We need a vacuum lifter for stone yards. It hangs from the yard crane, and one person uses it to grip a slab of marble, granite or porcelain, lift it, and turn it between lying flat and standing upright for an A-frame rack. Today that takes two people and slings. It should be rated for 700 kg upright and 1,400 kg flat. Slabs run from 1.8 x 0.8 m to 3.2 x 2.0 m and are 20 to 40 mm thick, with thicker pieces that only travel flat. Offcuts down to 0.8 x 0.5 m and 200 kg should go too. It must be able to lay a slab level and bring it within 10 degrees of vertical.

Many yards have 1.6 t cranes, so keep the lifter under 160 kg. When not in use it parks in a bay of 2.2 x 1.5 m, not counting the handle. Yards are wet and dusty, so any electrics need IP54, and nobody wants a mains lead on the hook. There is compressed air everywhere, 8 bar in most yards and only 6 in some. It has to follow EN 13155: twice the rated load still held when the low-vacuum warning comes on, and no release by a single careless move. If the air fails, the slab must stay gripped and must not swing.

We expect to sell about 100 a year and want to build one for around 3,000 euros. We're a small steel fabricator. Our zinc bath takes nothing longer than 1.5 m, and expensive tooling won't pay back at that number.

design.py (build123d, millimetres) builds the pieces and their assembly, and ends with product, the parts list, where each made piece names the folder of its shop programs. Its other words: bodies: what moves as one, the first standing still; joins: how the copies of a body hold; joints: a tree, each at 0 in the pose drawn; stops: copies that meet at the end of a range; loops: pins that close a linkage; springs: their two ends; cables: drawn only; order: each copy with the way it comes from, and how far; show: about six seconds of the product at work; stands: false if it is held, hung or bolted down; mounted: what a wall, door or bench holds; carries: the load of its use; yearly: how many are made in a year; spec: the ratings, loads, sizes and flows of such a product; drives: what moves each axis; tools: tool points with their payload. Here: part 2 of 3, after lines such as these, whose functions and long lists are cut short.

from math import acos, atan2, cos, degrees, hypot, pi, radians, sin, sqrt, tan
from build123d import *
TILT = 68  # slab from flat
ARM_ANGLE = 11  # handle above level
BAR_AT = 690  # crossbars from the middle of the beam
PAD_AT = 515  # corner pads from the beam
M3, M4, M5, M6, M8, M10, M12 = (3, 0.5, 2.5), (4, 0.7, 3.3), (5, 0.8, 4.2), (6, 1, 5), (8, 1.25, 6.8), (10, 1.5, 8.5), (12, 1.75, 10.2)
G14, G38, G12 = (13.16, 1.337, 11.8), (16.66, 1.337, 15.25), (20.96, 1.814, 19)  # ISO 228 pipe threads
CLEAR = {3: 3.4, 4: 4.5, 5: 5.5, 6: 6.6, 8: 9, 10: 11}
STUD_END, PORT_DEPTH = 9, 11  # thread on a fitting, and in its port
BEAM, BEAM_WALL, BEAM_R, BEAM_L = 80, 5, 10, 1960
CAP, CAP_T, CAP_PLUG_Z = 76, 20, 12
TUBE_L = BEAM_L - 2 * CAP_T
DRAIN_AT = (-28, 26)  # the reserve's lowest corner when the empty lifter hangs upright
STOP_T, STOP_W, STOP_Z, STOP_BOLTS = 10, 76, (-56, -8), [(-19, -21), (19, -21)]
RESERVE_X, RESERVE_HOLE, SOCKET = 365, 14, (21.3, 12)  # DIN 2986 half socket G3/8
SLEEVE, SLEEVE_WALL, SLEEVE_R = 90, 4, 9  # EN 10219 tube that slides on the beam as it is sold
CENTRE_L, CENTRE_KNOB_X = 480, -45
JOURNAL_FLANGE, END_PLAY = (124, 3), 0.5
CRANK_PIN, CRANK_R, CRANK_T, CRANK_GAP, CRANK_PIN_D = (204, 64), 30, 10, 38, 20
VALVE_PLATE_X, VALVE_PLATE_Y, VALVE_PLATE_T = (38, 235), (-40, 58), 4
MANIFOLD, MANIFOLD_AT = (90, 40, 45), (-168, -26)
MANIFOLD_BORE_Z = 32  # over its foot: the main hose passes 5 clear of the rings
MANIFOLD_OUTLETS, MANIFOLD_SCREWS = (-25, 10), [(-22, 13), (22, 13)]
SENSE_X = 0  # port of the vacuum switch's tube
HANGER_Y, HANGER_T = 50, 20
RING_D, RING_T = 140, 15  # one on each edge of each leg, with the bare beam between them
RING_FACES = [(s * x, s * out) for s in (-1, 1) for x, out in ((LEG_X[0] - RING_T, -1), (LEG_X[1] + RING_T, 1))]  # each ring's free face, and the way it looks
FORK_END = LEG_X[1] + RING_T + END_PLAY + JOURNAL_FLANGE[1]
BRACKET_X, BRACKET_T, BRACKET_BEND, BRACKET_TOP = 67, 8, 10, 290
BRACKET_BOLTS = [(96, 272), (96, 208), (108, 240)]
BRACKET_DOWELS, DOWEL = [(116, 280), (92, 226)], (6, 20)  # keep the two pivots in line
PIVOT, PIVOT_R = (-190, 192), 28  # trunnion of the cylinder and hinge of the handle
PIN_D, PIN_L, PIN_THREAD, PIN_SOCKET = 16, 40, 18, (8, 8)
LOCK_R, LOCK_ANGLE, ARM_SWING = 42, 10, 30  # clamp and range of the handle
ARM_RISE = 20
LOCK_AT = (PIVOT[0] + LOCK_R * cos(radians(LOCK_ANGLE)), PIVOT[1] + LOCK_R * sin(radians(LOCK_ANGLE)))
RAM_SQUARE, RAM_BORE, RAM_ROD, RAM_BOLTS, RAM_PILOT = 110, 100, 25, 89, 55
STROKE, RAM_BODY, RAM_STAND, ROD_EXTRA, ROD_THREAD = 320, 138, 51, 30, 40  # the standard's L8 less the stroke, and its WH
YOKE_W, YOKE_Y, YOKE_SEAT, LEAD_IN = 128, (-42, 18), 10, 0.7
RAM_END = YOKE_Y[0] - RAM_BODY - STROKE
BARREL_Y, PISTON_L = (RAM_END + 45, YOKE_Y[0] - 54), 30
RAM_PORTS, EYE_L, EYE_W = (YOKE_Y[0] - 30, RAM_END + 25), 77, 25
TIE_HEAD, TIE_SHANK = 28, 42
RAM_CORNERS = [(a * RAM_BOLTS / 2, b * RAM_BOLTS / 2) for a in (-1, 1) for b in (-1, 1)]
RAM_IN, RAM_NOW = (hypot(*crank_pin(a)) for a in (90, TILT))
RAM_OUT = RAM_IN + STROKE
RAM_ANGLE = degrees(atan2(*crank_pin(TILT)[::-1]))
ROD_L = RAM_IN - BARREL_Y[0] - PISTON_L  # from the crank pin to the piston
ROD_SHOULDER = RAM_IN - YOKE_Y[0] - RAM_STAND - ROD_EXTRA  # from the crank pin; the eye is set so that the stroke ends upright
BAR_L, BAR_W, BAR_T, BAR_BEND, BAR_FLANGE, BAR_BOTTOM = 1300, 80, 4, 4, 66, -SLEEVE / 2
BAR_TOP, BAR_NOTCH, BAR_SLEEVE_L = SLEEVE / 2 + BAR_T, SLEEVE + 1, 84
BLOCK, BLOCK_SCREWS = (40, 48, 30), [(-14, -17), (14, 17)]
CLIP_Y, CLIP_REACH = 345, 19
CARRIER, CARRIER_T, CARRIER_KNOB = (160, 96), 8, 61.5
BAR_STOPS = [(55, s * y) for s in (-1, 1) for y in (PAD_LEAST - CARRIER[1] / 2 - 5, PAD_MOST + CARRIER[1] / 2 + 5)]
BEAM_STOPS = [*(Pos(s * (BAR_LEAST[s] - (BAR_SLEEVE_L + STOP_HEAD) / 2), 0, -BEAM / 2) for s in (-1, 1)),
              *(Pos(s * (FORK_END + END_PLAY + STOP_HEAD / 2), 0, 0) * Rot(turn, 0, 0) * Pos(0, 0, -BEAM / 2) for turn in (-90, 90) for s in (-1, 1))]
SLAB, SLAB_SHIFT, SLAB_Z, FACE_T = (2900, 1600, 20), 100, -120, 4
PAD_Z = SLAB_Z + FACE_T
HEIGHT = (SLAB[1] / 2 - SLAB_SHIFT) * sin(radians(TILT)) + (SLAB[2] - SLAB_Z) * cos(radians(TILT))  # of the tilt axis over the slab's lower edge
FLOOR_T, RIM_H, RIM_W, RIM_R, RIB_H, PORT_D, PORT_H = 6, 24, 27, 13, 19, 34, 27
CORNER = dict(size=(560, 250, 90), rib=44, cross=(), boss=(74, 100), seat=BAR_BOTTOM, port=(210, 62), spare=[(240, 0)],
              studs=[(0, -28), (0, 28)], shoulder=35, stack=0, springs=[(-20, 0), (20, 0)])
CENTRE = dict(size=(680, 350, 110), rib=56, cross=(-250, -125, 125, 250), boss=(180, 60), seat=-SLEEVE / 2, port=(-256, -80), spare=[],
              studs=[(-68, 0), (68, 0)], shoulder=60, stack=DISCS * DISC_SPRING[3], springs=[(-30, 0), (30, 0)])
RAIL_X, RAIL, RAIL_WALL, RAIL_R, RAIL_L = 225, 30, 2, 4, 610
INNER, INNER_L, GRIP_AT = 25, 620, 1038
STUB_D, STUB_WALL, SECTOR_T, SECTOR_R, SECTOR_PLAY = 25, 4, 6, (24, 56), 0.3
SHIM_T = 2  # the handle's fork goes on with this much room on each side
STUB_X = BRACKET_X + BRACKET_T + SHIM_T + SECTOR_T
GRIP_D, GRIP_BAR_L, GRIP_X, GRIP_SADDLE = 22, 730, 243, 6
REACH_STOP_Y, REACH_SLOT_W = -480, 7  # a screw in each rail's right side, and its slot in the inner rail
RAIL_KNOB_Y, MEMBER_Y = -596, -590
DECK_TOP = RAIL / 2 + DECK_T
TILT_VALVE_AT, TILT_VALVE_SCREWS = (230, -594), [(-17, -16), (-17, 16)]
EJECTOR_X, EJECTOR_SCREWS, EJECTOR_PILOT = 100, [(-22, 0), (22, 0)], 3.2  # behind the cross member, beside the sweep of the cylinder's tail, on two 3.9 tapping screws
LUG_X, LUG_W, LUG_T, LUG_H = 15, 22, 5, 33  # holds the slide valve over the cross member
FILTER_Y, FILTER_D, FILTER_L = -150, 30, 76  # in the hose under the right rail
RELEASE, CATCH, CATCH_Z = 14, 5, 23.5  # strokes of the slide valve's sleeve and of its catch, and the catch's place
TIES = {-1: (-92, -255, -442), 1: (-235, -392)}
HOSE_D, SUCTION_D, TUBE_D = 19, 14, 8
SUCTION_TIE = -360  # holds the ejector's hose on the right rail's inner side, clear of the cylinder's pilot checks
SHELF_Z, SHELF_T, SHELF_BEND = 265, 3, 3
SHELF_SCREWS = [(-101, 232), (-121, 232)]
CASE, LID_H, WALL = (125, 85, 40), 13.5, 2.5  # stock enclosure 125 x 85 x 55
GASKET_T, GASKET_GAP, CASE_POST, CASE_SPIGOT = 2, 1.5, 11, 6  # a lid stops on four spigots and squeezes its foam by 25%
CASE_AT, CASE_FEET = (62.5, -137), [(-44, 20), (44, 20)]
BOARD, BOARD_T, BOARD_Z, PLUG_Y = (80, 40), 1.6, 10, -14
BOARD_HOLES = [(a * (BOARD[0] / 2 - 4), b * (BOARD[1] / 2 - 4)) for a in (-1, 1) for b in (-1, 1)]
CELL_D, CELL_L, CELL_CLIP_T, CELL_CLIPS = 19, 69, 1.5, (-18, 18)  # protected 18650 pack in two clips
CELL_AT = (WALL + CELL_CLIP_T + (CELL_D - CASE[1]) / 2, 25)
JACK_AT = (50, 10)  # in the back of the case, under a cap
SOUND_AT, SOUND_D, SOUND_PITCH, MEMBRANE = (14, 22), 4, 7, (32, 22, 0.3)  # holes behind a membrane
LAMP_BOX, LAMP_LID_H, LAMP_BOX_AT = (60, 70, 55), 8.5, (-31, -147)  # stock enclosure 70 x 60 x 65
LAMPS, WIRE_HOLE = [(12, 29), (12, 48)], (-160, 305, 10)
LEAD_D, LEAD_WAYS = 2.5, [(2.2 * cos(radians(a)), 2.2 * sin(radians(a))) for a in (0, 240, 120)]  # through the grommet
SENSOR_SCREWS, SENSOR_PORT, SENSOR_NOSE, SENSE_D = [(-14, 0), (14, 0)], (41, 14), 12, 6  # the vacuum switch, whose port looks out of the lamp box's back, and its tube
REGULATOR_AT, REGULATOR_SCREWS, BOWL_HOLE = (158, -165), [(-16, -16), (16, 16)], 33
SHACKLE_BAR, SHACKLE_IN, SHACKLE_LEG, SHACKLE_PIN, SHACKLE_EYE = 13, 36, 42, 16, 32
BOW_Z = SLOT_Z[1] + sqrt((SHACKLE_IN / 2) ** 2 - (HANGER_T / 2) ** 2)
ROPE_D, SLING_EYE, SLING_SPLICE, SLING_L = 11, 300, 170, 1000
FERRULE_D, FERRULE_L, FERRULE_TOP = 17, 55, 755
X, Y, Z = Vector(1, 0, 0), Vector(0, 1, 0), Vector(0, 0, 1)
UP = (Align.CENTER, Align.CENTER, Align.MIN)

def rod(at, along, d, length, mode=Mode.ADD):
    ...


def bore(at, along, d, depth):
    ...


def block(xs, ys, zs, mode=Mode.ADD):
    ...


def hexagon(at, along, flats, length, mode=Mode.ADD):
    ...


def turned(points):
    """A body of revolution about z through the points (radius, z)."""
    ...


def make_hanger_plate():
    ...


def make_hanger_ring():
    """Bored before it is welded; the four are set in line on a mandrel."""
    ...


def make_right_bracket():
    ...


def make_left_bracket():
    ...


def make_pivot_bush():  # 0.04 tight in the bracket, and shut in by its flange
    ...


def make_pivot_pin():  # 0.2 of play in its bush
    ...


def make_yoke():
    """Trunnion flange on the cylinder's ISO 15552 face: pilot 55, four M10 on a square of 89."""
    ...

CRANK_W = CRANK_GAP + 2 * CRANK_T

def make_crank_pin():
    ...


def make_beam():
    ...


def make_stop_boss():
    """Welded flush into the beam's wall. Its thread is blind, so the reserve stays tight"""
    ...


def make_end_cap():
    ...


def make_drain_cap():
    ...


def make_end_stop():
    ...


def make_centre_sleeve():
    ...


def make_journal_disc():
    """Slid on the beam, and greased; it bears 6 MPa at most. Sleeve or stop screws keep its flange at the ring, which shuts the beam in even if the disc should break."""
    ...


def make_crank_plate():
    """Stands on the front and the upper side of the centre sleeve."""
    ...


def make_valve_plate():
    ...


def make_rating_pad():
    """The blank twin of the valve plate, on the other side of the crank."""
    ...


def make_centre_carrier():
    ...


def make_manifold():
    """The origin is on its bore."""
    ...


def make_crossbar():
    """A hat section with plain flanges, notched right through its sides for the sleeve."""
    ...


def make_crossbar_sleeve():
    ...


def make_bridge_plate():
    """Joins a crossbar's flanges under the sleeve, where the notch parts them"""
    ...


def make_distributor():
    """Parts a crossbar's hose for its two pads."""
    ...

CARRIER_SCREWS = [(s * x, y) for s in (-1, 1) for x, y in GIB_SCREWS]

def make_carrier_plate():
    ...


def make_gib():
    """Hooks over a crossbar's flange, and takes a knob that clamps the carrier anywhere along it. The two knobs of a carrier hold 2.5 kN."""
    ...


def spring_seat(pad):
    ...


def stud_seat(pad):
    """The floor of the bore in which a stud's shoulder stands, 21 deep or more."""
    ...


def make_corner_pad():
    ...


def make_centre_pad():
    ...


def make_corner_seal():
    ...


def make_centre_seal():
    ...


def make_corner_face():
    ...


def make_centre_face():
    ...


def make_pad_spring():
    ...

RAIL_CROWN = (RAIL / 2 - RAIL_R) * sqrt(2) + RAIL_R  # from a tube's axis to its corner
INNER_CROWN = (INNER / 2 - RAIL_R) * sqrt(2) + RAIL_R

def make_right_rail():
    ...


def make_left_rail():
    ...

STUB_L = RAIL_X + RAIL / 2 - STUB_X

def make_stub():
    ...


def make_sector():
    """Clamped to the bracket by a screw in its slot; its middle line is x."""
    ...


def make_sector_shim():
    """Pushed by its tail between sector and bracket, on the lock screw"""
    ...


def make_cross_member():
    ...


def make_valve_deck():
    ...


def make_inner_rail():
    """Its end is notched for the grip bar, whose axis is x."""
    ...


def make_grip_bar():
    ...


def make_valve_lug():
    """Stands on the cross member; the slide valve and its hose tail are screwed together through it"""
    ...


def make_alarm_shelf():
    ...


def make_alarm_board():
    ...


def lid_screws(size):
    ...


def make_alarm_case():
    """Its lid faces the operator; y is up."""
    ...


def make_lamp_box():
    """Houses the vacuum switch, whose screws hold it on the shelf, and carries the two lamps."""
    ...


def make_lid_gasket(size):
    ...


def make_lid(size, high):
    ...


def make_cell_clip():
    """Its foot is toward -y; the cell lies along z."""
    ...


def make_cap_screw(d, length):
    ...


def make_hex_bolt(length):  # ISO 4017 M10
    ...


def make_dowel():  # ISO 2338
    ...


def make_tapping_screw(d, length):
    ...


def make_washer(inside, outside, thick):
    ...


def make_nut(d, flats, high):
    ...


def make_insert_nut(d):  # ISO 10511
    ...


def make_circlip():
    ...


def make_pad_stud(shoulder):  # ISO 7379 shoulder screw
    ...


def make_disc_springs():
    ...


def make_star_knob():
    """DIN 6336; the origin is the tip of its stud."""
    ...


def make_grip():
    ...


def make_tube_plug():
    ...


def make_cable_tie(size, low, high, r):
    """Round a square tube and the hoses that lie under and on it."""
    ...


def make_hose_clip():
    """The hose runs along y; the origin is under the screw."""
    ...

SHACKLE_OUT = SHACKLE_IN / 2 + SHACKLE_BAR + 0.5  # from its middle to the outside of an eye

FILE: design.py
def make_shackle():
    """The dee turns about x; the pin lies along y above it, and is screwed into the eye at -y."""
    r = (SHACKLE_IN + SHACKLE_BAR) / 2
    with BuildPart() as shackle:
        with BuildSketch():
            with Locations((0, r)):
                Circle(SHACKLE_BAR / 2)
        revolve(axis=Axis((0, 0, 0), -X), revolution_arc=180)
        for side in (-1, 1):
            rod((0, side * r, 0), Z, SHACKLE_BAR, SHACKLE_LEG - 12)
            with BuildSketch(Plane(origin=(0, side * r, SHACKLE_LEG), x_dir=Y, z_dir=X)):
                with Locations((0, SHACKLE_EYE / 4)):
                    RectangleRounded(SHACKLE_BAR + 1, SHACKLE_EYE / 2, 3)
                Rectangle(SHACKLE_BAR + 1, 4, align=(Align.CENTER, Align.MIN))
            revolve(axis=Axis((0, 0, SHACKLE_LEG), Y))
        bore((0, 0, SHACKLE_LEG), Y, SHACKLE_PIN + 0.5, SHACKLE_OUT)
        bore((0, 0, SHACKLE_LEG), -Y, SHACKLE_PIN, SHACKLE_OUT)
    return shackle.part


def make_shackle_pin():
    """Its collar and flat thumb piece are toward +z."""
    with BuildPart() as pin:
        rod((0, 0, 0), -Z, SHACKLE_PIN, 2 * SHACKLE_OUT)
        rod((0, 0, 0), Z, 22, 3)
        with BuildSketch(Plane.XZ):
            with Locations((0, 9)):
                RectangleRounded(16, 16, 6)
            with Locations((0, 10)):
                Circle(2.5, mode=Mode.SUBTRACT)
        extrude(amount=3.5, both=True)
    return pin.part


def make_sling_eye():
    """A long soft eye round the shackle's pin, which is y. Its legs close into a tucked splice, and the rope goes on to the ferrule."""
    r = (SHACKLE_PIN + ROPE_D) / 2
    with BuildPart() as eye:
        with BuildSketch():
            with Locations((r, 0)):
                Circle(ROPE_D / 2)
        revolve(axis=Axis.Y, revolution_arc=180)
        for side in (-1, 1):
            for x, z in ((r, 0), (ROPE_D / 2 + 0.1, SLING_EYE + 2)):
                with BuildSketch(Plane.XY.offset(z)):
                    with Locations((side * x, 0)):
                        Circle(ROPE_D / 2)
            loft()
        for z, width in ((SLING_EYE, 2 * ROPE_D + 1), (SLING_EYE + SLING_SPLICE, ROPE_D + 1)):
            with BuildSketch(Plane.XY.offset(z)):
                SlotOverall(width, ROPE_D + 0.6)
        loft()
        rod((0, 0, SLING_EYE + SLING_SPLICE), Z, ROPE_D, FERRULE_TOP - FERRULE_L - SLING_EYE - SLING_SPLICE)
        rod((0, 0, FERRULE_TOP), -Z, FERRULE_D, FERRULE_L)
        bore((0, 0, FERRULE_TOP), -Z, ROPE_D + 0.1, 16)
        bore((0, 0, FERRULE_TOP - 14), -Z, ROPE_D + 3.2, 8.2)
    return eye.part


def make_sling_rope():
    r = ROPE_D / 2
    with BuildPart() as rope:
        turned([(0, -22), (r + 1.5, -22), (r + 1.5, -14), (r, -14), (r, SLING_L - FERRULE_TOP), (0, SLING_L - FERRULE_TOP)])
    return rope.part


# ======== Bought: cylinder
def make_cylinder_barrel():
    with BuildPart() as barrel:
        with BuildSketch(Plane.XZ.offset(-BARREL_Y[1])):
            RegularPolygon(RAM_SQUARE / 2 - 1, 12, major_radius=False, rotation=15)
            with Locations(*RAM_CORNERS):
                RectangleRounded(21, 21, 7)
            for turn in (45, -45):
                Rectangle(RAM_BOLTS * sqrt(2), 14, rotation=turn)
            Circle(RAM_BORE / 2, mode=Mode.SUBTRACT)
        extrude(amount=BARREL_Y[1] - BARREL_Y[0])
        for x, z in RAM_CORNERS:
            for y, along in zip(BARREL_Y, (Y, -Y)):
                bore((x, y, z), along, M10[0], 30)
    return barrel.part


def make_cylinder_front_cap():
    cushion = RAM_OUT - ROD_L
    with BuildPart() as cap:
        with BuildSketch(Plane.XZ.offset(-YOKE_Y[0])):
            RectangleRounded(RAM_SQUARE, RAM_SQUARE, 6)
        extrude(amount=YOKE_Y[0] - BARREL_Y[1])
        rod((0, YOKE_Y[0], 0), Y, RAM_PILOT, 38)
        rod((0, BARREL_Y[1], 0), -Y, 40, BARREL_Y[1] - cushion)
        bore((0, cushion, 0), Y, RAM_ROD + 0.1, 200)
        bore((RAM_SQUARE / 2, RAM_PORTS[0], 0), -X, G12[0], 14)
        for x, z in RAM_CORNERS:
            bore((x, YOKE_Y[0], z), -Y, 17.5, TIE_HEAD)
            bore((x, YOKE_Y[0], z), -Y, CLEAR[10], YOKE_Y[0] - BARREL_Y[1])
    return cap.part


def make_cylinder_rear_cap():
    with BuildPart() as cap:
        with BuildSketch(Plane.XZ.offset(-BARREL_Y[0])):
            RectangleRounded(RAM_SQUARE, RAM_SQUARE, 6)
        extrude(amount=BARREL_Y[0] - RAM_END)
        with BuildSketch(Plane.XZ.offset(-RAM_END)):
            with Locations(*((x * 1.15, z * 1.15) for x, z in RAM_CORNERS)):
                RectangleRounded(40, 40, 10)
        extrude(amount=-TIE_HEAD, mode=Mode.SUBTRACT)
        for x, z in RAM_CORNERS:
            bore((x, RAM_END, z), Y, CLEAR[10], BARREL_Y[0] - RAM_END)
        rod((0, RAM_END, 0), -Y, RAM_PILOT, 4)
        bore((RAM_SQUARE / 2, RAM_PORTS[1], 0), -X, G12[0], 14)
    return cap.part


def make_tie_screw():
    """Holds a cap to the barrel; its head is tapped for mountings."""
    with BuildPart() as screw:
        rod((0, 0, 0), Z, 17, TIE_HEAD - 1)
        rod((0, 0, 0), -Z, M10[0], TIE_SHANK)
        bore((0, 0, TIE_HEAD - 1), -Z, M10[0], 23)
    return screw.part


def make_piston_rod():
    """The origin is the crank pin; the rod's end is M20 x 1.5."""
    with BuildPart() as piston:
        rod((0, -ROD_L, 0), -Y, RAM_BORE - 0.1, PISTON_L)
        rod((0, -ROD_L, 0), Y, RAM_ROD, ROD_L - ROD_SHOULDER)
        rod((0, -ROD_SHOULDER, 0), Y, 20, ROD_THREAD)
    return piston.part


def make_rod_eye():  # ISO 8139
    with BuildPart() as eye:
        rod((-9, 0, 0), X, 50, 18)
        rod((-EYE_W / 2, 0, 0), X, 30, EYE_W)
        hexagon((0, -EYE_L, 0), Y, 30, 15)
        rod((0, -EYE_L + 15, 0), Y, 27, 26)
        block((-9, 9), (-40, -15), (-12, 12))
        bore((-EYE_W / 2, 0, 0), X, CRANK_PIN_D, EYE_W)
        bore((0, -EYE_L, 0), Y, 20, 33)
    return eye.part


# ======== Bought: valves and fittings. Each stands on the face that it screws into, its thread toward -z
TAIL_L, VALVE_L, TEE_DROP, ELBOW_DROP, BRANCH_H, BRANCH_L, CHECK_L, SLIDE_L, WAY_D = 30, 30, 46, 16, 63, 127, 100, 86, 10


def spigot(thread=G38, flats=19):
    rod((0, 0, 0), -Z, thread[0], STUD_END)
    hexagon((0, 0, 0), Z, flats, 7)


def hose_end(at, along, up, length):
    """A hose's end, pushed on its barb after the fitting is screwed in, under a DIN 3017 worm-drive clip whose screw lies on the side up."""
    middle, across = Vector(at) + along * (length / 2), along.cross(up)
    rod(at, along, HOSE_D, length)
    rod(middle - along * 4.5, along, HOSE_D + 1.6, 9)
    rod(middle + up * (HOSE_D / 2 + 3) - across * 7, across, 8, 14)
    hexagon(middle + up * (HOSE_D / 2 + 3) + across * 7, across, 7, 4)


def make_hose_tail():
    with BuildPart() as tail:
        spigot()
        hose_end((0, 0, 7), Z, Y, TAIL_L - 7)
        bore((0, 0, -STUD_END), Z, WAY_D, TAIL_L + STUD_END)
    return tail.part


def make_bulkhead_tail():
    with BuildPart() as tail:
        spigot(G38, 22)
        rod((0, 0, -STUD_END), -Z, G38[0], LUG_T)
        hose_end((0, 0, 7), Z, Y, TAIL_L - 7)
        bore((0, 0, TAIL_L), -Z, WAY_D, TAIL_L + STUD_END + LUG_T)
    return tail.part


def make_plug():
    with BuildPart() as plug:
        rod((0, 0, 0), -Z, G38[0], STUD_END)
        rod((0, 0, 0), Z, 22, 4)
        hexagon((0, 0, 4), -Z, 8, 7, Mode.SUBTRACT)
    return plug.part


def make_drain_cock():
    with BuildPart() as cock:
        spigot(G14, 14)
        rod((0, 0, 7), Z, 9, 8)
        block((-12, 12), (-1.5, 1.5), (12, 20))
    return cock.part


def make_shutoff_body():
    """Mini ball valve; its spindle is y."""
    with BuildPart() as valve:
        rod((0, 0, 0), -Z, G38[0], STUD_END)
        with BuildSketch():
            RegularPolygon(10.5, 6, major_radius=False)
        extrude(amount=VALVE_L)
        rod((0, 10, 12), Y, 7, 6)
        rod((0, 16, 12), Y, 10, 2.5)
        bore((0, 0, -STUD_END), Z, WAY_D, VALVE_L + STUD_END)
        bore((0, 0, VALVE_L), -Z, G38[0], PORT_DEPTH)
    return valve.part


def make_shutoff_lever():
    with BuildPart() as lever:
        with BuildSketch(Plane.XZ.offset(-11)):
            with Locations((0, 12)):
                Circle(8)
            with Locations((0, 23)):
                SlotCenterToCenter(16, 8, rotation=90)
        extrude(amount=-8)
        bore((0, 11, 12), Y, 7.1, 5)
        bore((0, 15.9, 12), Y, 10.3, 4)
    return lever.part


def make_hose_tee():
    with BuildPart() as tee:
        spigot()
        rod((0, 0, 7), Z, 15, TEE_DROP - 7)
        rod((-12, 0, TEE_DROP), X, 17, 24)
        for side in (-1, 1):
            hose_end((side * 12, 0, TEE_DROP), side * X, Z, TAIL_L - 12)
        bore((0, 0, -STUD_END), Z, WAY_D - 1, TEE_DROP + STUD_END)
        bore((-TAIL_L, 0, TEE_DROP), X, WAY_D, 2 * TAIL_L)
    return tee.part


def make_hose_elbow():
    with BuildPart() as elbow:
        spigot()
        block((-8.5, 8.5), (-8.5, 12), (7, ELBOW_DROP + 8.5))
        hose_end((0, 12, ELBOW_DROP), Y, Z, TAIL_L - 12)
        bore((0, 0, -STUD_END), Z, WAY_D - 1, ELBOW_DROP + STUD_END)
        bore((0, -5, ELBOW_DROP), Y, WAY_D, TAIL_L + 5)
    return elbow.part


def make_reserve_tee():
    """On the reserve: hose toward -x, check valve toward +x."""
    with BuildPart() as tee:
        rod((0, 0, 0), -Z, G38[0], STUD_END)
        hexagon((0, 0, 0), Z, 21, 10)
        rod((0, 0, 10), Z, 17, BRANCH_H - 10)
        hose_end((-15, 0, BRANCH_H), -X, Z, 23)
        rod((-15, 0, BRANCH_H), X, HOSE_D + 2, 37)
        rod((22, 0, BRANCH_H), X, 17, BRANCH_L - 22)
        rod((BRANCH_L, 0, BRANCH_H), X, G38[0], STUD_END)
        bore((0, 0, -STUD_END), Z, WAY_D - 1, BRANCH_H + STUD_END)
        bore((-38, 0, BRANCH_H), X, WAY_D, 38 + BRANCH_L + STUD_END)
    return tee.part


def make_push_in():
    with BuildPart() as fitting:
        rod((0, 0, 0), -Z, M5[0], 5)
        rod((0, 0, 0), Z, 10, 17)
        bore((0, 0, -5), Z, 2.5, 22)
    return fitting.part


def make_check_valve():
    """Screws onto a male thread at z = 0."""
    with BuildPart() as valve:
        hexagon((0, 0, 0), Z, 27, 22)
        rod((0, 0, 22), Z, 29, 30)
        hexagon((0, 0, 52), Z, 27, 26)
        rod((0, 0, 78), Z, 18, CHECK_L - 78)
        bore((0, 0, 0), Z, WAY_D - 2, CHECK_L)
        bore((0, 0, 0), Z, G38[0], PORT_DEPTH)
    return valve.part


GAUGE_AT = 55  # from the port to the dial's centre; the dial looks along y


def make_gauge_case():
    with BuildPart() as gauge:
        rod((0, -10, GAUGE_AT), Y, 63, 30)
        rod((0, 15, GAUGE_AT), Y, 66, 7)
        bore((0, 17, GAUGE_AT), Y, 58, 5)
        bore((0, 17, GAUGE_AT), -Y, 2, 4)
        spigot(G14, 14)
        rod((0, 0, 7), Z, 14, GAUGE_AT - 35)
    return gauge.part


def make_gauge_dial():
    with BuildPart() as dial:
        Cylinder(29, 1, align=UP)
        with Locations((0, 0, 1)):
            with PolarLocations(23.5, 11, start_angle=-45, angular_range=270, endpoint=True):
                Box(6, 0.9, 0.8, mode=Mode.SUBTRACT)
        bore((0, 0, 0), Z, 2, 1)
    return dial.part


def make_gauge_needle():
    with BuildPart() as needle:
        with BuildSketch(Plane.XY.offset(0.5)):
            Circle(3.5)
            Polygon((-8, -1.6), (20, -0.4), (20, 0.4), (-8, 1.6), align=None)
        extrude(amount=1)
        rod((0, 0, 1), -Z, 2, 6)
    return needle.part


SLIDE_D, SLIDE_SLEEVE = 42, (14 + RELEASE, SLIDE_L - 14)


def make_slide_valve_body():
    """3/2 hand slide valve with a safety catch and a G3/8 port at each end; release slides the sleeve toward the lug."""
    with BuildPart() as valve:
        hexagon((0, 0, 0), Z, 24, 14)
        rod((0, 0, 14), Z, 22, SLIDE_L - 28)
        hexagon((0, 0, SLIDE_L - 14), Z, 24, 14)
        bore((0, 0, 0), Z, WAY_D, SLIDE_L)
        bore((0, 0, 0), Z, G38[0], PORT_DEPTH)
        bore((0, 0, SLIDE_L), -Z, G38[0], PORT_DEPTH)
        bore((11, 0, CATCH_Z), -X, 8.2, CATCH - 0.5)
    return valve.part


def make_slide_valve_sleeve():
    (low, high), r, waist = SLIDE_SLEEVE, SLIDE_D / 2, SLIDE_D / 2 - 2
    with BuildPart() as sleeve:
        turned([(11.05, low), (waist, low), (r, low + 2), (r, low + 12), (waist, low + 15), (waist, high - 15), (r, high - 12), (r, high - 2), (waist, high), (11.05, high)])
    return sleeve.part


def make_slide_valve_catch():
    with BuildPart() as catch:
        rod((10.5, 0, CATCH_Z), X, 8, CATCH + 0.2)
    return catch.part


def make_vacuum_filter():
    """In line, with a barb at each end; the origin is its middle."""
    r, half = FILTER_D / 2, FILTER_L / 2
    with BuildPart() as bowl:
        turned([(0, -half), (r - 4, -half), (r, 6 - half), (r, half - 6), (r - 4, half), (0, half)])
        for side in (-1, 1):
            hose_end((0, 0, side * half), side * Z, -Y, TAIL_L - 7)
        bore((0, 0, -half - TAIL_L), Z, WAY_D, FILTER_L + 2 * TAIL_L)
    return bowl.part


PILOT_BRANCH, PILOT_PORT = 12, 26


def make_pilot_check():
    """Banjo with a throttle screw that meters the air in as well as out, so that the supply does not add to the load in lowering; its push-in points along y, and its pilot port and the branch for its twin's pilot along -y."""
    with BuildPart() as valve:
        rod((0, 0, 0), -Z, G12[0], 12)
        rod((0, 0, 0), Z, 26, 34)
        hexagon((0, 0, 34), Z, 22, 7)
        rod((0, 0, 41), Z, 10, 10)
        rod((0, 0, 18), Y, 15, 34)
        for z in (PILOT_BRANCH, PILOT_PORT):
            rod((0, 0, z), -Y, 9, 24)
    return valve.part


TILT_VALVE, LEVER_Z, TILT_PORTS = (44, 44, 36), 74, (-14, 0, 14)


def make_tilt_valve_body():
    """5/3 lever valve, exhausted in its centre; its push-ins point along y, its exhaust along -x. The supply port has a Y branch for the ejector."""
    with BuildPart() as valve:
        Box(*TILT_VALVE, align=UP)
        turned([(0, 35), (12.5, 35), (12.5, 42), (12, 56), (8, LEVER_Z), (0, LEVER_Z)])
        for x in TILT_PORTS:
            rod((x, 22, 12), Y, 13, 10)
        rod((TILT_PORTS[1], 22, 25), Y, 12, 10)
        bore((-22, 0, 20), X, G14[0], PORT_DEPTH - 1)
        with Locations((0, 0, LEVER_Z)):
            Sphere(6.05, mode=Mode.SUBTRACT)
        for x, y in TILT_VALVE_SCREWS:
            bore((x, y, 0), Z, CLEAR[4], TILT_VALVE[2])
    return valve.part


def make_tilt_valve_lever():
    with BuildPart() as lever:
        Sphere(6)
        turned([(0, 0), (3.5, 0), (3.5, 25), (6, 30), (7.5, 66), (5, 72), (0, 73)])
    return lever.part


def make_silencer():
    with BuildPart() as silencer:
        spigot(G14, 17)
        turned([(0, 7), (10, 7), (7.5, 38), (0, 38)])
    return silencer.part


def make_ejector():
    """Venturi with its air inlet toward +x, its silencer toward -x and its vacuum port on top."""
    with BuildPart() as ejector:
        Box(64, 22, 19, align=UP)
        rod((32, 0, 10), X, 13, 14)
        rod((-32, 0, 10), -X, 16, 18)
        rod((0, 0, 19), Z, 17, 16)
        for x, y in EJECTOR_SCREWS:
            bore((x, y, 0), Z, CLEAR[4], 19)
    return ejector.part


def make_regulator():
    """Filter-regulator with shut-off; the DN 7.2 quick coupling on its +x side and the outlet point along -y."""
    with BuildPart() as unit:
        Box(42, 42, 36, align=UP)
        turned([(0, 36), (15, 36), (15, 44), (13, 64), (0, 64)])
        turned([(0, 0), (15.5, 0), (15.5, -42), (9, -52), (4, -52), (4, -60), (0, -60)])
        rod((21, 0, 18), X, 16, 22)
        rod((34, 0, 18), -Y, 14, 24)
        rod((34, -24, 18), -Y, 23, 36)
        rod((0, -21, 18), -Y, 14, 12)
        for x, y in REGULATOR_SCREWS:
            bore((x, y, 0), Z, CLEAR[4], 36)
    return unit.part


def make_vacuum_switch():
    with BuildPart() as switch:
        block((-9.5, 9.5), (-16, 16), (0, 34))
        block((-19, 19), (-6, 6), (0, 4))
        rod((0, 16, SENSOR_PORT[1]), Y, SENSOR_NOSE, SENSOR_PORT[0] - 16)
        for x, y in SENSOR_SCREWS:
            bore((x, y, 0), Z, CLEAR[3], 4)
    return switch.part


def make_cell():
    with BuildPart() as cell:
        rod((0, 0, -CELL_L / 2), Z, CELL_D, CELL_L)
    return cell.part


def make_lamp():
    with BuildPart() as lamp:
        turned([(0, 0), (2.9, 0), (2.9, 1), (2.5, 1), (2.5, 6.1), (1.8, 7.9), (0, 8.6)])
        block((-1.5, 1.5), (-0.25, 0.25), (-4, 0))
    return lamp.part


def make_grommet():
    r = WIRE_HOLE[2] / 2 + 0.4
    with BuildPart() as grommet:
        turned([(0, -WALL - 0.8), (r - 0.6, -WALL - 0.8), (r, -WALL), (r, 0), (r + 2, 0), (r + 2, 1.5), (0, 1.5)])
        for x, y in LEAD_WAYS:
            bore((x, y, 1.5), -Z, LEAD_D, 2 * WALL)
    return grommet.part


def make_membrane():
    with BuildPart() as membrane:
        Box(*MEMBRANE, align=UP)
    return membrane.part


def make_socket_cap():
    with BuildPart() as cap:
        turned([(4.65, 0), (6.5, 0), (6.5, 3.5), (0, 3.5), (0, 2), (4.65, 2)])
        block((-2.5, 2.5), (-12, 0), (2.3, 3.5))
    return cap.part


def make_jack():
    with BuildPart() as jack:
        turned([(0, -13), (3.25, -13), (3.25, -8), (4, -8), (4, 0), (5, 0), (5, 2), (2.8, 2), (2.8, -7), (0, -7)])
    return jack.part


def make_slab():
    with BuildPart() as slab:
        Box(*SLAB, align=(Align.CENTER, Align.CENTER, Align.MAX))
    return slab.part


# ======== Places
HANG = Pos(0, 0, HEIGHT)
FRAME = HANG * Rot(TILT, 0, 0)
RAM = HANG * Pos(0, *PIVOT) * Rot(RAM_ANGLE, 0, 0)
ARM = HANG * Pos(0, *PIVOT) * Rot(-ARM_ANGLE, 0, 0)
HOOK = HANG * Pos(0, HANGER_Y + HANGER_T / 2, BOW_Z)
SIDES = (-1, 1)
FLIP, TO_FRONT, TO_BACK = Rot(180, 0, 0), Rot(90, 0, 0), Rot(-90, 0, 0)  # z turned to -z, -y and +y
ACROSS = Plane.YZ.location  # x, y, z turned to y, z, x
OUTWARD = {-1: Rot(0, 0, 180) * ACROSS, 1: ACROSS}  # z turned to -x and +x, y to z
BARS = {s: FRAME * Pos(s * BAR_AT, 0, 0) for s in SIDES}
CARRIERS = [BARS[s] * Pos(0, t * PAD_AT, 0) for s in SIDES for t in SIDES]
PADS = [(place * Pos(0, 0, PAD_Z), CORNER) for place in CARRIERS] + [(FRAME * Pos(0, 0, PAD_Z) * Rot(0, 0, 90), CENTRE)]
BLOCKS = {s: BARS[s] * Pos(0, 0, BAR_TOP + BLOCK[2] / 2) for s in SIDES}
MANIFOLD_PLACE = FRAME * Pos(*MANIFOLD_AT, SLEEVE / 2 + VALVE_PLATE_T + MANIFOLD_BORE_Z)
ALONG = {-1: TO_FRONT, 1: Rot(0, 0, 180) * TO_FRONT}  # z turned to -y and +y, y to z
SHUTOFFS = [BLOCKS[s] * Pos(0, t * BLOCK[1] / 2, 0) * ALONG[t] for s in SIDES for t in SIDES] + [MANIFOLD_PLACE * Pos(x, -MANIFOLD[1] / 2, 0) * ALONG[-1] for x in MANIFOLD_OUTLETS]
GAUGE = MANIFOLD_PLACE * Pos(MANIFOLD[0] / 2, 0, 0) * OUTWARD[1]
RESERVE = FRAME * Pos(RESERVE_X, 0, BEAM / 2 + SOCKET[1])
SENSE = MANIFOLD_PLACE * Pos(SENSE_X, MANIFOLD[1] / 2, 0) * TO_BACK
CHECK = RESERVE * Pos(BRANCH_L, 0, BRANCH_H) * OUTWARD[1]
LUG = ARM * Pos(LUG_X, MEMBER_Y, RAIL / 2) * ACROSS
SLIDE = ARM * Pos(LUG_X, MEMBER_Y, RAIL / 2 + LUG_H) * Rot(0, -90, 0)
BULKHEAD = LUG * Pos(0, LUG_H, LUG_T) * Rot(0, 0, -90)
FILTER = ARM * Pos(RAIL_X, FILTER_Y, -(RAIL + FILTER_D) / 2) * TO_FRONT
TILTER = ARM * Pos(*TILT_VALVE_AT, DECK_TOP)
EJECTOR = ARM * Pos(EJECTOR_X, MEMBER_Y + RAIL / 2, 0) * TO_BACK
RAIL_KNOBS = {s: ARM * Pos(s * RAIL_X, RAIL_KNOB_Y, 0) * Rot(0, s * 135, 0) for s in SIDES}
REACH_STOPS = [ARM * Pos(s * RAIL_X + RAIL / 2, REACH_STOP_Y, 0) * OUTWARD[1] for s in SIDES]
CASE_PLACE = HANG * Pos(*CASE_AT, SHELF_Z + CASE[1] / 2) * TO_FRONT
LID = CASE_PLACE * Pos(0, 0, CASE[2] + GASKET_GAP)
JACK = CASE_PLACE * Pos(*JACK_AT) * FLIP
GROMMET = HANG * Pos(CASE_AT[0] - CASE[0] / 2 + WALL, *WIRE_HOLE[:2]) * OUTWARD[1]
LAMP_PLACE = HANG * Pos(*LAMP_BOX_AT, SHELF_Z)
LAMP_LID = LAMP_PLACE * Pos(0, 0, LAMP_BOX[2] + GASKET_GAP)
REGULATOR = HANG * Pos(*REGULATOR_AT, SHELF_Z)
SENSOR = LAMP_PLACE * Pos(0, 0, WALL)
THROTTLES = [RAM * Pos(RAM_SQUARE / 2, y, 0) * OUTWARD[1] for y in RAM_PORTS]
TAILS = [
    *(place * Pos(*pad["port"], PORT_H) for place, pad in PADS),
    *(place * Pos(0, 0, VALVE_L) for place in SHUTOFFS[:4]),
    *(BLOCKS[s] * Pos(-s * BLOCK[0] / 2, 0, 0) * OUTWARD[-s] for s in SIDES),
    MANIFOLD_PLACE * Pos(-MANIFOLD[0] / 2, 0, 0) * OUTWARD[-1],
    SLIDE * Pos(0, 0, SLIDE_L) * Rot(0, 0, 180),
]
TEE, ELBOW = SHUTOFFS[5] * Pos(0, 0, VALVE_L), SHUTOFFS[4] * Pos(0, 0, VALVE_L) * Rot(0, 0, 180)
TIE_X, TIE_HOSE = FORK_END + 18, HOSE_D + 0.5
UNDER_RAIL, UNDER_BEAM = -RAIL / 2 - TIE_HOSE / 2, -RING_D / 2 - TIE_HOSE / 2
BESIDE_RAIL = SUCTION_D + 0.5

if __name__ == "__main__":
    ring, disc, pivot_bush, pivot_pin, crank = make_hanger_ring(), make_journal_disc(), make_pivot_bush(), make_pivot_pin(), make_crank_plate()
    end_stop, crossbar, bar_sleeve, distributor, carrier, gib = make_end_stop(), make_crossbar(), make_crossbar_sleeve(), make_distributor(), make_carrier_plate(), make_gib()
    corner_pad, corner_seal, corner_face, spring, discs = make_corner_pad(), make_corner_seal(), make_corner_face(), make_pad_spring(), make_disc_springs()
    corner_stud, centre_stud, cell_clip = make_pad_stud(CORNER["shoulder"]), make_pad_stud(CENTRE["shoulder"]), make_cell_clip()
    boss, dowel, shim, stop_nut = make_stop_boss(), make_dowel(), make_sector_shim(), make_nut(6, 11, 5)
    tube_plug, bridge, lock_nut, small_nut, shelf_nut = make_tube_plug(), make_bridge_plate(), make_nut(10, 17, 8), make_insert_nut(4), make_insert_nut(5)
    stub, sector, inner_rail, grip, knob, weld_nut = make_stub(), make_sector(), make_inner_rail(), make_grip(), make_star_knob(), make_nut(8, 14, 6.5)
    tail, plug, shutoff, lever, throttle, tie_screw, clip = make_hose_tail(), make_plug(), make_shutoff_body(), make_shutoff_lever(), make_pilot_check(), make_tie_screw(), make_hose_clip()
    rail_tie, tube_tie = (make_cable_tie(RAIL, UNDER_RAIL - TIE_HOSE / 2, RAIL / 2 + tubes, RAIL_R) for tubes in (0, TUBE_D + 1))
    suction_tie, filter_tie = make_cable_tie(RAIL + BESIDE_RAIL, -RAIL / 2, RAIL / 2, RAIL_R), make_cable_tie(RAIL, -RAIL / 2 - FILTER_D, RAIL / 2, RAIL_R)
    beam_tie, lamp, washer = make_cable_tie(BEAM, UNDER_BEAM - TIE_HOSE / 2, BEAM / 2, BEAM_R), make_lamp(), make_washer(10.5, 20, 2)
    screw = {size: make_cap_screw(*size) for size in [(3, 10), (4, 6), (4, 12), (4, 35), (4, 40), (4, 45), (4, 50), (5, 20), (6, 6), (6, 10), (6, 20), (8, 10), (10, 80)]}
    bolt = {length: make_hex_bolt(length) for length in (20, 25, 30)}
    tapping = {length: make_tapping_screw(d, length) for d, length in ((2.9, 9.5), (2.9, 13), (3.9, 25))}
    assembly = Compound(children=[
        HOOK * Pos(0, 0, SHACKLE_LEG + FERRULE_TOP) * make_sling_rope(),  # Sling rope-1
        HOOK * Pos(0, 0, SHACKLE_LEG) * make_sling_eye(),  # Sling eye-1
        HOOK * make_shackle(),  # Shackle-1
        HOOK * Pos(0, SHACKLE_OUT, SHACKLE_LEG) * TO_BACK * make_shackle_pin(),  # Shackle pin-1
        HANG * Pos(0, HANGER_Y + HANGER_T, 0) * TO_FRONT * make_hanger_plate(),  # Hanger plate-1
        *[HANG * Pos(x - out * RING_T / 2 - RING_T / 2, 0, 0) * ACROSS * ring for x, out in RING_FACES],  # Hanger ring
        HANG * make_left_bracket(),  # Left bracket-1
        HANG * make_right_bracket(),  # Right bracket-1
        *[HANG * Pos(s * x, HANGER_Y - BRACKET_T, z) * TO_FRONT * bolt[25] for s in SIDES for x, z in BRACKET_BOLTS],  # Bracket screw
        *[HANG * Pos(s * x, HANGER_Y - BRACKET_T, z) * TO_BACK * dowel for s in SIDES for x, z in BRACKET_DOWELS],  # Bracket dowel
        *[HANG * Pos(s * BRACKET_X, *PIVOT) * OUTWARD[s] * pivot_bush for s in SIDES],  # Pivot bush

        *[HANG * Pos(s * (BRACKET_X + BRACKET_T + SHIM_T / 2) - SHIM_T / 2, *LOCK_AT) * ACROSS * Rot(0, 0, LOCK_ANGLE) * shim for s in SIDES],  # Sector shim
        *[HANG * Pos(s * STUB_X, *LOCK_AT) * OUTWARD[s] * washer for s in SIDES],  # Lock washer
        *[HANG * Pos(s * (STUB_X + 2), *LOCK_AT) * OUTWARD[s] * bolt[30] for s in SIDES],  # Lock screw
        *[HANG * Pos(s * BRACKET_X, *LOCK_AT) * OUTWARD[-s] * lock_nut for s in SIDES],  # Lock nut
        HANG * make_alarm_shelf(),  # Alarm shelf-1
        *[HANG * Pos(s * (BRACKET_X + BRACKET_T), *at) * OUTWARD[s] * screw[5, 20] for s in SIDES for at in SHELF_SCREWS],  # Shelf screw
        *[HANG * Pos(s * (BRACKET_X - SHELF_T), *at) * OUTWARD[-s] * shelf_nut for s in SIDES for at in SHELF_SCREWS],  # Shelf nut
        CASE_PLACE * make_alarm_case(),  # Alarm case-1
        CASE_PLACE * Pos(0, 0, CASE[2]) * make_lid_gasket(CASE),  # Lid gasket-1
        LID * make_lid(CASE, LID_H),  # Alarm lid-1
        *[place * Pos(*at, 5) * tapping[13] for place, size in ((LID, CASE), (LAMP_LID, LAMP_BOX)) for at in lid_screws(size)],  # Lid screw
        CASE_PLACE * Pos(0, 0, BOARD_Z) * make_alarm_board(),  # Alarm board-1
        *[CASE_PLACE * Pos(*at, BOARD_Z + BOARD_T) * tapping[9.5] for at in BOARD_HOLES],  # Board screw
        CASE_PLACE * Pos(0, *CELL_AT) * ACROSS * make_cell(),  # Battery-1
        *[CASE_PLACE * Pos(x, *CELL_AT) * Rot(0, 90, 0) * cell_clip for x in CELL_CLIPS],  # Cell clip
        CASE_PLACE * Pos(CASE[0] / 2 - WALL, *SOUND_AT) * OUTWARD[-1] * make_membrane(),  # Sound membrane-1
        GROMMET * make_grommet(),  # Grommet-1
        JACK * make_jack(),  # Charging socket-1
        JACK * make_socket_cap(),  # Socket cap-1
        CASE_PLACE * Pos(*JACK_AT, WALL) * make_nut(8, 11, 2),  # Socket nut-1
        LAMP_PLACE * make_lamp_box(),  # Lamp box-1
        LAMP_PLACE * Pos(0, 0, LAMP_BOX[2]) * make_lid_gasket(LAMP_BOX),  # Lamp box gasket-1
        LAMP_LID * make_lid(LAMP_BOX, LAMP_LID_H),  # Lamp box lid-1
        LAMP_PLACE * Pos(LAMPS[0][0], WALL + 1 - LAMP_BOX[1] / 2, LAMPS[0][1]) * TO_FRONT * lamp,  # Green lamp-1
        LAMP_PLACE * Pos(LAMPS[1][0], WALL + 1 - LAMP_BOX[1] / 2, LAMPS[1][1]) * TO_FRONT * lamp,  # Red lamp-1
        *[CASE_PLACE * Pos(x, -CASE[1] / 2 - SHELF_T, z) * TO_FRONT * screw[4, 12] for x, z in CASE_FEET],  # Case screw
        *[CASE_PLACE * Pos(x, WALL - CASE[1] / 2, z) * TO_BACK * small_nut for x, z in CASE_FEET],  # Case nut
        SENSOR * make_vacuum_switch(),  # Vacuum switch-1
        *[SENSOR * Pos(*at, 4) * screw[3, 10] for at in SENSOR_SCREWS],  # Switch screw
        REGULATOR * make_regulator(),  # Filter regulator-1
        *[REGULATOR * Pos(*at, 36) * screw[4, 45] for at in REGULATOR_SCREWS],  # Regulator screw
        *[REGULATOR * Pos(*at, -SHELF_T) * FLIP * small_nut for at in REGULATOR_SCREWS],  # Regulator nut
        RAM * make_yoke(),  # Yoke-1
        *[RAM * Pos(s * (YOKE_W / 2 - YOKE_SEAT), 0, 0) * OUTWARD[-s] * pivot_pin for s in SIDES],  # Pivot pin
        *[RAM * Pos(x, YOKE_Y[1], z) * TO_BACK * screw[10, 80] for x, z in RAM_CORNERS],  # Yoke screw
        RAM * make_cylinder_barrel(),  # Cylinder barrel-1
        RAM * make_cylinder_front_cap(),  # Cylinder front cap-1
        RAM * make_cylinder_rear_cap(),  # Cylinder rear cap-1
        *[RAM * Pos(x, y, z) * turn * tie_screw for y, turn in ((RAM_END + TIE_HEAD, TO_FRONT), (YOKE_Y[0] - TIE_HEAD, TO_BACK)) for x, z in RAM_CORNERS],  # Cylinder tie screw
        *[place * throttle for place in THROTTLES],  # Pilot check
        RAM * Pos(0, RAM_NOW, 0) * make_piston_rod(),  # Piston rod-1
        RAM * Pos(0, RAM_NOW - EYE_L, 0) * TO_FRONT * make_nut(20, 30, 10),  # Rod nut-1
        RAM * Pos(0, RAM_NOW, 0) * make_rod_eye(),  # Rod eye-1
        FRAME * Pos(-CRANK_W / 2, *CRANK_PIN) * ACROSS * make_crank_pin(),  # Crank pin-1
        FRAME * Pos(CRANK_W / 2 + 0.35, *CRANK_PIN) * ACROSS * make_circlip(),  # Circlip-1
        FRAME * make_centre_sleeve(),  # Centre sleeve-1
        *[FRAME * Pos(x, 0, 0) * ACROSS * crank for x in (-CRANK_W / 2, CRANK_GAP / 2)],  # Crank plate
        FRAME * Pos(0, 0, SLEEVE / 2) * make_valve_plate(),  # Valve plate-1
        FRAME * Pos(0, 0, SLEEVE / 2) * make_rating_pad(),  # Rating pad-1
        FRAME * Pos(0, 0, -SLEEVE / 2 - CARRIER_T) * make_centre_carrier(),  # Centre carrier-1
        *[FRAME * Pos(x + out * END_PLAY, 0, 0) * OUTWARD[-out] * disc for x, out in RING_FACES],  # Journal disc
        FRAME * make_beam(),  # Beam-1
        FRAME * Pos(-TUBE_L / 2, 0, 0) * OUTWARD[-1] * make_end_cap(),  # End cap-1
        FRAME * Pos(TUBE_L / 2, 0, 0) * OUTWARD[1] * make_drain_cap(),  # Drain cap-1
        *[FRAME * seat * boss for seat in BEAM_STOPS],  # Stop boss
        *[FRAME * Pos(s * BEAM_L / 2, 0, 0) * OUTWARD[s] * end_stop for s in SIDES],  # End stop
        *[FRAME * Pos(s * (BEAM_L / 2 + STOP_T), *at) * OUTWARD[s] * bolt[20] for s in SIDES for at in STOP_BOLTS],  # End stop screw
        *[FRAME * seat * FLIP * screw[8, 10] for seat in BEAM_STOPS],  # Beam stop screw
        FRAME * Pos(-BEAM_L / 2, 0, CAP_PLUG_Z) * OUTWARD[-1] * plug,  # Plug-1
        FRAME * Pos(BEAM_L / 2, *DRAIN_AT) * OUTWARD[1] * make_drain_cock(),  # Drain cock-1
        *[FRAME * Pos(s * TIE_X, 0, 0) * ACROSS * Rot(0, 0, -90) * beam_tie for s in SIDES],  # Beam tie
        RESERVE * Pos(0, 0, -SOCKET[1]) * make_washer(G38[0], *SOCKET),  # Weld socket-1
        RESERVE * make_reserve_tee(),  # Reserve tee-1
        SENSE * make_push_in(),  # Push in-1
        CHECK * make_check_valve(),  # Check valve-1
        MANIFOLD_PLACE * make_manifold(),  # Manifold-1
        *[MANIFOLD_PLACE * Pos(*at, MANIFOLD[2] - MANIFOLD_BORE_Z) * screw[4, 50] for at in MANIFOLD_SCREWS],  # Manifold screw
        GAUGE * make_gauge_case(),  # Gauge case-1
        GAUGE * Pos(0, 17, GAUGE_AT) * TO_BACK * Rot(0, 0, -90) * make_gauge_dial(),  # Gauge dial-1
        GAUGE * Pos(0, 18, GAUGE_AT) * TO_BACK * Rot(0, 0, 60) * make_gauge_needle(),  # Gauge needle-1
        TEE * make_hose_tee(),  # Hose tee-1
        ELBOW * make_hose_elbow(),  # Hose elbow-1
        *[BARS[s] * crossbar for s in SIDES],  # Crossbar
        *[BARS[s] * bar_sleeve for s in SIDES],  # Crossbar sleeve
        *[BARS[s] * Pos(0, 0, BAR_BOTTOM - BAR_T) * bridge for s in SIDES],  # Bridge plate
        *[BLOCKS[s] * distributor for s in SIDES],  # Distributor
        *[BLOCKS[s] * Pos(*at, BLOCK[2] / 2) * screw[4, 35] for s in SIDES for at in BLOCK_SCREWS],  # Distributor screw
        *[BLOCKS[s] * Pos(s * BLOCK[0] / 2, 0, 0) * OUTWARD[s] * plug for s in SIDES],  # Plug
        *[place * shutoff for place in SHUTOFFS],  # Shut off body
        *[place * lever for place in SHUTOFFS],  # Shut off lever
        *[BARS[s] * Pos(CLIP_REACH, t * CLIP_Y, BAR_TOP) * clip for s in SIDES for t in SIDES],  # Hose clip
        *[BARS[s] * Pos(CLIP_REACH, t * CLIP_Y, BAR_TOP + 2) * screw[4, 6] for s in SIDES for t in SIDES],  # Clip screw
        *[BARS[s] * Pos(*at, BAR_BOTTOM + BAR_T) * screw[6, 6] for s in SIDES for at in BAR_STOPS],  # Carrier stop screw
        *[place * Pos(0, 0, BAR_BOTTOM - CARRIER_T) * carrier for place in CARRIERS],  # Carrier plate
        *[place * Pos(0, 0, BAR_BOTTOM) * Rot(0, 0, 180) * gib for place in CARRIERS],  # Gib
        *[place * Pos(0, 0, BAR_BOTTOM) * gib for place in CARRIERS],  # Gib
        *[place * Pos(*at, BAR_BOTTOM - CARRIER_T) * FLIP * screw[6, 20] for place in CARRIERS for at in CARRIER_SCREWS],  # Gib screw
        *[place * Pos(-CARRIER_KNOB, 0, BAR_BOTTOM + BAR_T) * knob for place in CARRIERS],  # Star knob
        *[BARS[s] * Pos(0, 0, -BEAM / 2) * FLIP * knob for s in SIDES],  # Star knob
        *[RAIL_KNOBS[s] * Pos(0, 0, INNER_CROWN) * knob for s in SIDES],  # Star knob
        FRAME * Pos(CENTRE_KNOB_X, -BEAM / 2, 0) * TO_FRONT * knob,  # Star knob-9
        *[place * Pos(CARRIER_KNOB, 0, BAR_BOTTOM + BAR_T) * knob for place in CARRIERS],  # Star knob
        *[BARS[s] * Pos(0, 0, -SLEEVE / 2) * FLIP * weld_nut for s in SIDES],  # Weld nut
        *[RAIL_KNOBS[s] * Pos(0, 0, RAIL_CROWN) * weld_nut for s in SIDES],  # Weld nut
        FRAME * Pos(CENTRE_KNOB_X, -SLEEVE / 2, 0) * TO_FRONT * weld_nut,  # Weld nut-5
        *[place * corner_pad for place, pad in PADS[:4]],  # Corner pad
        *[place * corner_seal for place, pad in PADS[:4]],  # Corner seal
        *[place * Pos(0, 0, -FACE_T) * corner_face for place, pad in PADS[:4]],  # Corner face
        PADS[4][0] * make_centre_pad(),  # Centre pad-1
        PADS[4][0] * make_centre_seal(),  # Centre seal-1
        PADS[4][0] * Pos(0, 0, -FACE_T) * make_centre_face(),  # Centre face-1
        *[place * Pos(*at, spring_seat(pad)) * spring for place, pad in PADS for at in pad["springs"]],  # Pad spring
        *[place * Pos(*at, stud_seat(pad) + pad["shoulder"]) * corner_stud for place, pad in PADS[:4] for at in pad["studs"]],  # Pad stud
        *[PADS[4][0] * Pos(*at, stud_seat(CENTRE) + CENTRE["shoulder"]) * centre_stud for at in CENTRE["studs"]],  # Centre stud
        *[PADS[4][0] * Pos(*at, CENTRE["seat"] - PAD_Z) * discs for at in CENTRE["studs"]],  # Disc springs
        *[place * tail for place in TAILS],  # Hose tail
        ARM * Pos(-RAIL_X, 0, 0) * make_left_rail(),  # Left rail-1
        ARM * Pos(RAIL_X, 0, 0) * make_right_rail(),  # Right rail-1
        *[ARM * Pos(s * STUB_X, 0, 0) * OUTWARD[s] * stub for s in SIDES],  # Stub
        *[ARM * Pos(s * (STUB_X + STUB_L), 0, 0) * OUTWARD[s] * tube_plug for s in SIDES],  # Tube plug
        *[ARM * Pos(x, 0, 0) * ACROSS * Rot(0, 0, LOCK_ANGLE + ARM_ANGLE + ARM_RISE) * sector for x in (-STUB_X, STUB_X - SECTOR_T)],  # Sector
        *[place * stop_nut for place in REACH_STOPS],  # Reach stop nut
        *[place * Pos(0, 0, 5) * screw[6, 10] for place in REACH_STOPS],  # Reach stop screw
        ARM * Pos(0, MEMBER_Y, 0) * make_cross_member(),  # Cross member-1
        ARM * Pos(0, 0, RAIL / 2) * make_valve_deck(),  # Valve deck-1
        *[ARM * Pos(-RAIL_X, y, 0) * TO_FRONT * rail_tie for y in TIES[-1]],  # Rail tie
        *[ARM * Pos(RAIL_X, y, 0) * TO_FRONT * tube_tie for y in TIES[1]],  # Tube tie
        ARM * Pos(RAIL_X - BESIDE_RAIL / 2, SUCTION_TIE, 0) * TO_FRONT * suction_tie,  # Suction tie-1
        LUG * make_valve_lug(),  # Valve lug-1
        BULKHEAD * make_bulkhead_tail(),  # Bulkhead tail-1
        SLIDE * make_slide_valve_body(),  # Slide valve body-1
        SLIDE * make_slide_valve_sleeve(),  # Slide valve sleeve-1
        SLIDE * make_slide_valve_catch(),  # Slide valve catch-1
        FILTER * make_vacuum_filter(),  # Vacuum filter-1
        *[ARM * Pos(RAIL_X, FILTER_Y + s * FILTER_L / 4, 0) * TO_FRONT * filter_tie for s in SIDES],  # Filter tie
        TILTER * make_tilt_valve_body(),  # Tilt valve body-1
        TILTER * Pos(0, 0, LEVER_Z) * make_tilt_valve_lever(),  # Tilt valve lever-1
        TILTER * Pos(-22, 0, 20) * OUTWARD[-1] * make_silencer(),  # Silencer-1
        *[TILTER * Pos(*at, TILT_VALVE[2]) * screw[4, 40] for at in TILT_VALVE_SCREWS],  # Tilt valve screw
        EJECTOR * make_ejector(),  # Ejector-1
        *[EJECTOR * Pos(*at, 19) * tapping[25] for at in EJECTOR_SCREWS],  # Ejector screw
        *[ARM * Pos(s * RAIL_X, -GRIP_AT, 0) * inner_rail for s in SIDES],  # Inner rail
        ARM * Pos(0, -GRIP_AT, 0) * ACROSS * make_grip_bar(),  # Grip bar-1
        *[ARM * Pos(s * GRIP_X, -GRIP_AT, 0) * OUTWARD[s] * grip for s in SIDES],  # Grip
        FRAME * Pos(0, SLAB_SHIFT, SLAB_Z) * make_slab(),  # Slab-1
    ])


# ======== The product
def at(place, x=0, y=0, z=0):
    return [round(v, 3) for v in (place * Pos(x, y, z)).position]


def way(place, along):
    return [round(v, 5) for v in ((place * Pos(along)).position - place.position).normalized()]


def the(piece, *numbers):
    return [f"{piece}-{n}" for n in numbers or (1,)]


def all_of(piece, count):
    return the(piece, *range(1, count + 1))


def one(*pieces):
    return [f"{piece}-1" for piece in pieces]


def put(copies, place=None, along=None, travel=60):
    return {"put": copies} if place is None else {"put": copies, "from": way(place, along), "travel": travel}


def group(name, steps, place=None, along=None, travel=60):
    return [{"group": name, "steps": steps}, put(["@" + name], place, along, travel)]


def made(piece, material, finish, **more):
    return {piece: {"folder": piece.lower().replace(" ", "_"), "material": material, "finish": finish, **more}}


def bought(piece, name, material=None, finish=None, grams=None, *threads, **more):
    facts = {"bought": name, "material": material, "finish": finish, "grams": grams, "threads": list(threads), **more}
    return {piece: {k: v for k, v in facts.items() if v}}


def thread(male, size, start, end):
    return {"male": male, "d": size[0], "pitch": size[1], "from": list(start), "to": list(end)}


def spigot_thread(size=G38, length=STUD_END):
    return thread(True, size, (0, 0, 0), (0, 0, -length))


def port_thread(z):
    return thread(False, G38, (0, 0, z), (0, 0, z - PORT_DEPTH))


S235, S355, ALU, ZINC, NICKEL, BLACK, GREY, ORANGE = "mild steel S235", "structural steel S355", "aluminium 6061-T6", "zinc steel", "nickel", "black plastic", "#c9cbcf plastic", "#e07800 paint"
CYLINDER = f"pneumatic cylinder ISO 15552, bore {RAM_BORE}, stroke {STROKE}, rod extended by {ROD_EXTRA}, cushioned, 10 bar"
ALARM_BOX, SMALL_BOX = "ABS enclosure IP65, 125 x 85 x 55", "ABS enclosure IP65, 70 x 60 x 65"
SLIDE_VALVE, TILT_LEVER_VALVE, BALL_VALVE = "3/2 hand slide valve G3/8 for vacuum, with a sprung safety catch", "5/3 hand lever valve G1/4, centre exhausted, spring return, with push-in fittings", "mini ball valve G3/8 with lockable lever"
VACUUM_GAUGE, SLING, M20_FINE = "vacuum gauge 63 mm, G1/4, 0 to -1 bar", f"compacted wire rope sling {ROPE_D} mm, grade 1960, with a spliced soft eye and a swivel, 1.6 t", (20, 1.5)
PIECES = [
    *(made(piece, S355, ZINC) for piece in ("Hanger plate", "Hanger ring", "Crank plate", "Beam", "Centre sleeve", "Crossbar sleeve", "Crossbar", "Bridge plate", "Carrier plate", "Stub", "Sector")),
    *(made(piece, S235, ZINC) for piece in ("Left bracket", "Right bracket", "Alarm shelf", "Valve plate", "Rating pad", "Centre carrier", "End cap", "Drain cap", "Stop boss", "End stop", "Gib", "Left rail", "Right rail", "Cross member", "Valve deck", "Valve lug", "Inner rail", "Grip bar", "Sector shim")),
    *(made(piece, ALU, "aluminium") for piece in ("Manifold", "Distributor")),
    *(made(piece, "aluminium A356", ORANGE) for piece in ("Corner pad", "Centre pad")),
    *(made(piece, "foam", "#b4b2ae rubber") for piece in ("Corner seal", "Centre seal")),
    *(made(piece, "rubber EPDM", "#dedcd6 rubber") for piece in ("Corner face", "Centre face")),
    made("Journal disc", "acetal (POM)", BLACK),
    made("Yoke", ALU, "black anodised aluminium"),
    made("Pivot pin", "alloy steel 42CrMo4", "blackened steel", threads=[thread(True, M12, (0, 0, 3.5), (0, 0, PIN_THREAD))]),
    made("Crank pin", "alloy steel 42CrMo4", ZINC),
    made("Pivot bush", "phosphor bronze", "bronze"),
    made("Pad spring", "spring steel", "blackened steel"),
    made("Alarm board", "FR4", "green"),
    *(bought(piece, "ISO4762 " + size, finish=ZINC) for piece, size in {  # class 8.8
        "Shelf screw": "M5x20", "Switch screw": "M3x10", "Regulator screw": "M4x45", "Case screw": "M4x12", "Yoke screw": "M10x80", "Beam stop screw": "M8x10", "Gib screw": "M6x20", "Reach stop screw": "M6x10",
        "Manifold screw": "M4x50", "Distributor screw": "M4x35", "Clip screw": "M4x6", "Carrier stop screw": "M6x6", "Tilt valve screw": "M4x40"}.items()),
    *(bought(piece, "ISO4017 " + size, finish=ZINC) for piece, size in {"Bracket screw": "M10x25", "End stop screw": "M10x20", "Lock screw": "M10x30"}.items()),  # class 8.8, the lock screws 10.9
    bought("Bracket dowel", "ISO2338 6x20"), bought("Shelf nut", "ISO7040 M5", finish=ZINC), bought("Regulator nut", "ISO10511 M4", finish=ZINC), bought("Case nut", "ISO10511 M4", finish=ZINC),
    bought("Alarm case", "base of " + ALARM_BOX, "ABS", GREY, 80), bought("Alarm lid", "lid of " + ALARM_BOX, "ABS", GREY, 42), bought("Lid gasket", "gasket of " + ALARM_BOX, "foam", "black rubber", 1),
    bought("Lamp box", "base of " + SMALL_BOX, "ABS", GREY, 58), bought("Lamp box lid", "lid of " + SMALL_BOX, "ABS", GREY, 16), bought("Lamp box gasket", "gasket of " + SMALL_BOX, "foam", "black rubber", 1),
    bought("Cell clip", "self-adhesive spring clip for 19 mm", "PA6", BLACK, 1, flexible=True),
    bought("Reach stop nut", "weld nut DIN 929 M6", S235, ZINC, 3, thread(False, M6, (0, 0, 0), (0, 0, 5))),
    bought("Lock nut", "weld nut DIN 929 M10, class 10", S235, ZINC, 10, thread(False, M10, (0, 0, 0), (0, 0, 8))),
    bought("Weld socket", "weld-on half socket DIN 2986 G3/8", S235, ZINC, 14, thread(False, G38, (0, 0, 0), (0, 0, SOCKET[1]))),
    bought("Push in", "push-in fitting M5 with seal, for 6 mm tube", "brass", NICKEL, 5, spigot_thread(M5, 5)),
    bought("Lid screw", "TAPPING 2.9x13"), bought("Board screw", "TAPPING 2.9x9.5"), bought("Ejector screw", "TAPPING 3.9x25"), bought("Lock washer", "ISO7089 M10"),
    bought("Charging socket", "JACK 5.5x2.1"), bought("Green lamp", "LED 5", finish="#1c5a2a plastic"), bought("Red lamp", "LED 5", finish="#6a1410 plastic"),
    bought("Socket cap", "sealing cap for a DC socket", "rubber", "black rubber", 1), bought("Grommet", "split sealing grommet for three leads of 2.5, in a hole of 10", "rubber", "black rubber", 1),
    bought("Sound membrane", "self-adhesive acoustic vent membrane, IP67", "felt", "white plastic", 0.2),
    bought("Socket nut", "panel nut M8 x 1", "brass", NICKEL, 1, thread(False, (8, 1), (0, 0, 0), (0, 0, 2))),
    bought("Battery", "lithium-ion pack 18650, 3.7 V 2600 mAh, with protection circuit and thermistor", "steel", "blue plastic", 50),
    bought("Vacuum switch", "two-point vacuum switch IP65, make contact at -10 kPa and changeover at -60 kPa, push-in 6 mm", "PA6", BLACK, 60),
    bought("Sling rope", SLING, "steel", "dark grey steel", 150), bought("Sling eye", SLING, "steel", "dark grey steel", 690),
    bought("Shackle", "forged wide-jaw dee shackle 2 t", "steel", "dark grey steel", 270, thread(False, (SHACKLE_PIN, 2), (0, -SHACKLE_OUT, SHACKLE_LEG), (0, SHACKLE_BAR + 1 - SHACKLE_OUT, SHACKLE_LEG))),
    bought("Shackle pin", "screw pin M16 of the shackle, moused with wire", "steel", "dark grey steel", 115, thread(True, (SHACKLE_PIN, 2), (0, 0, SHACKLE_BAR + 3 - 2 * SHACKLE_OUT), (0, 0, -2 * SHACKLE_OUT))),
    bought("Circlip", "circlip DIN 471 20 x 1.2", "spring steel", "blackened steel", 2, flexible=True),
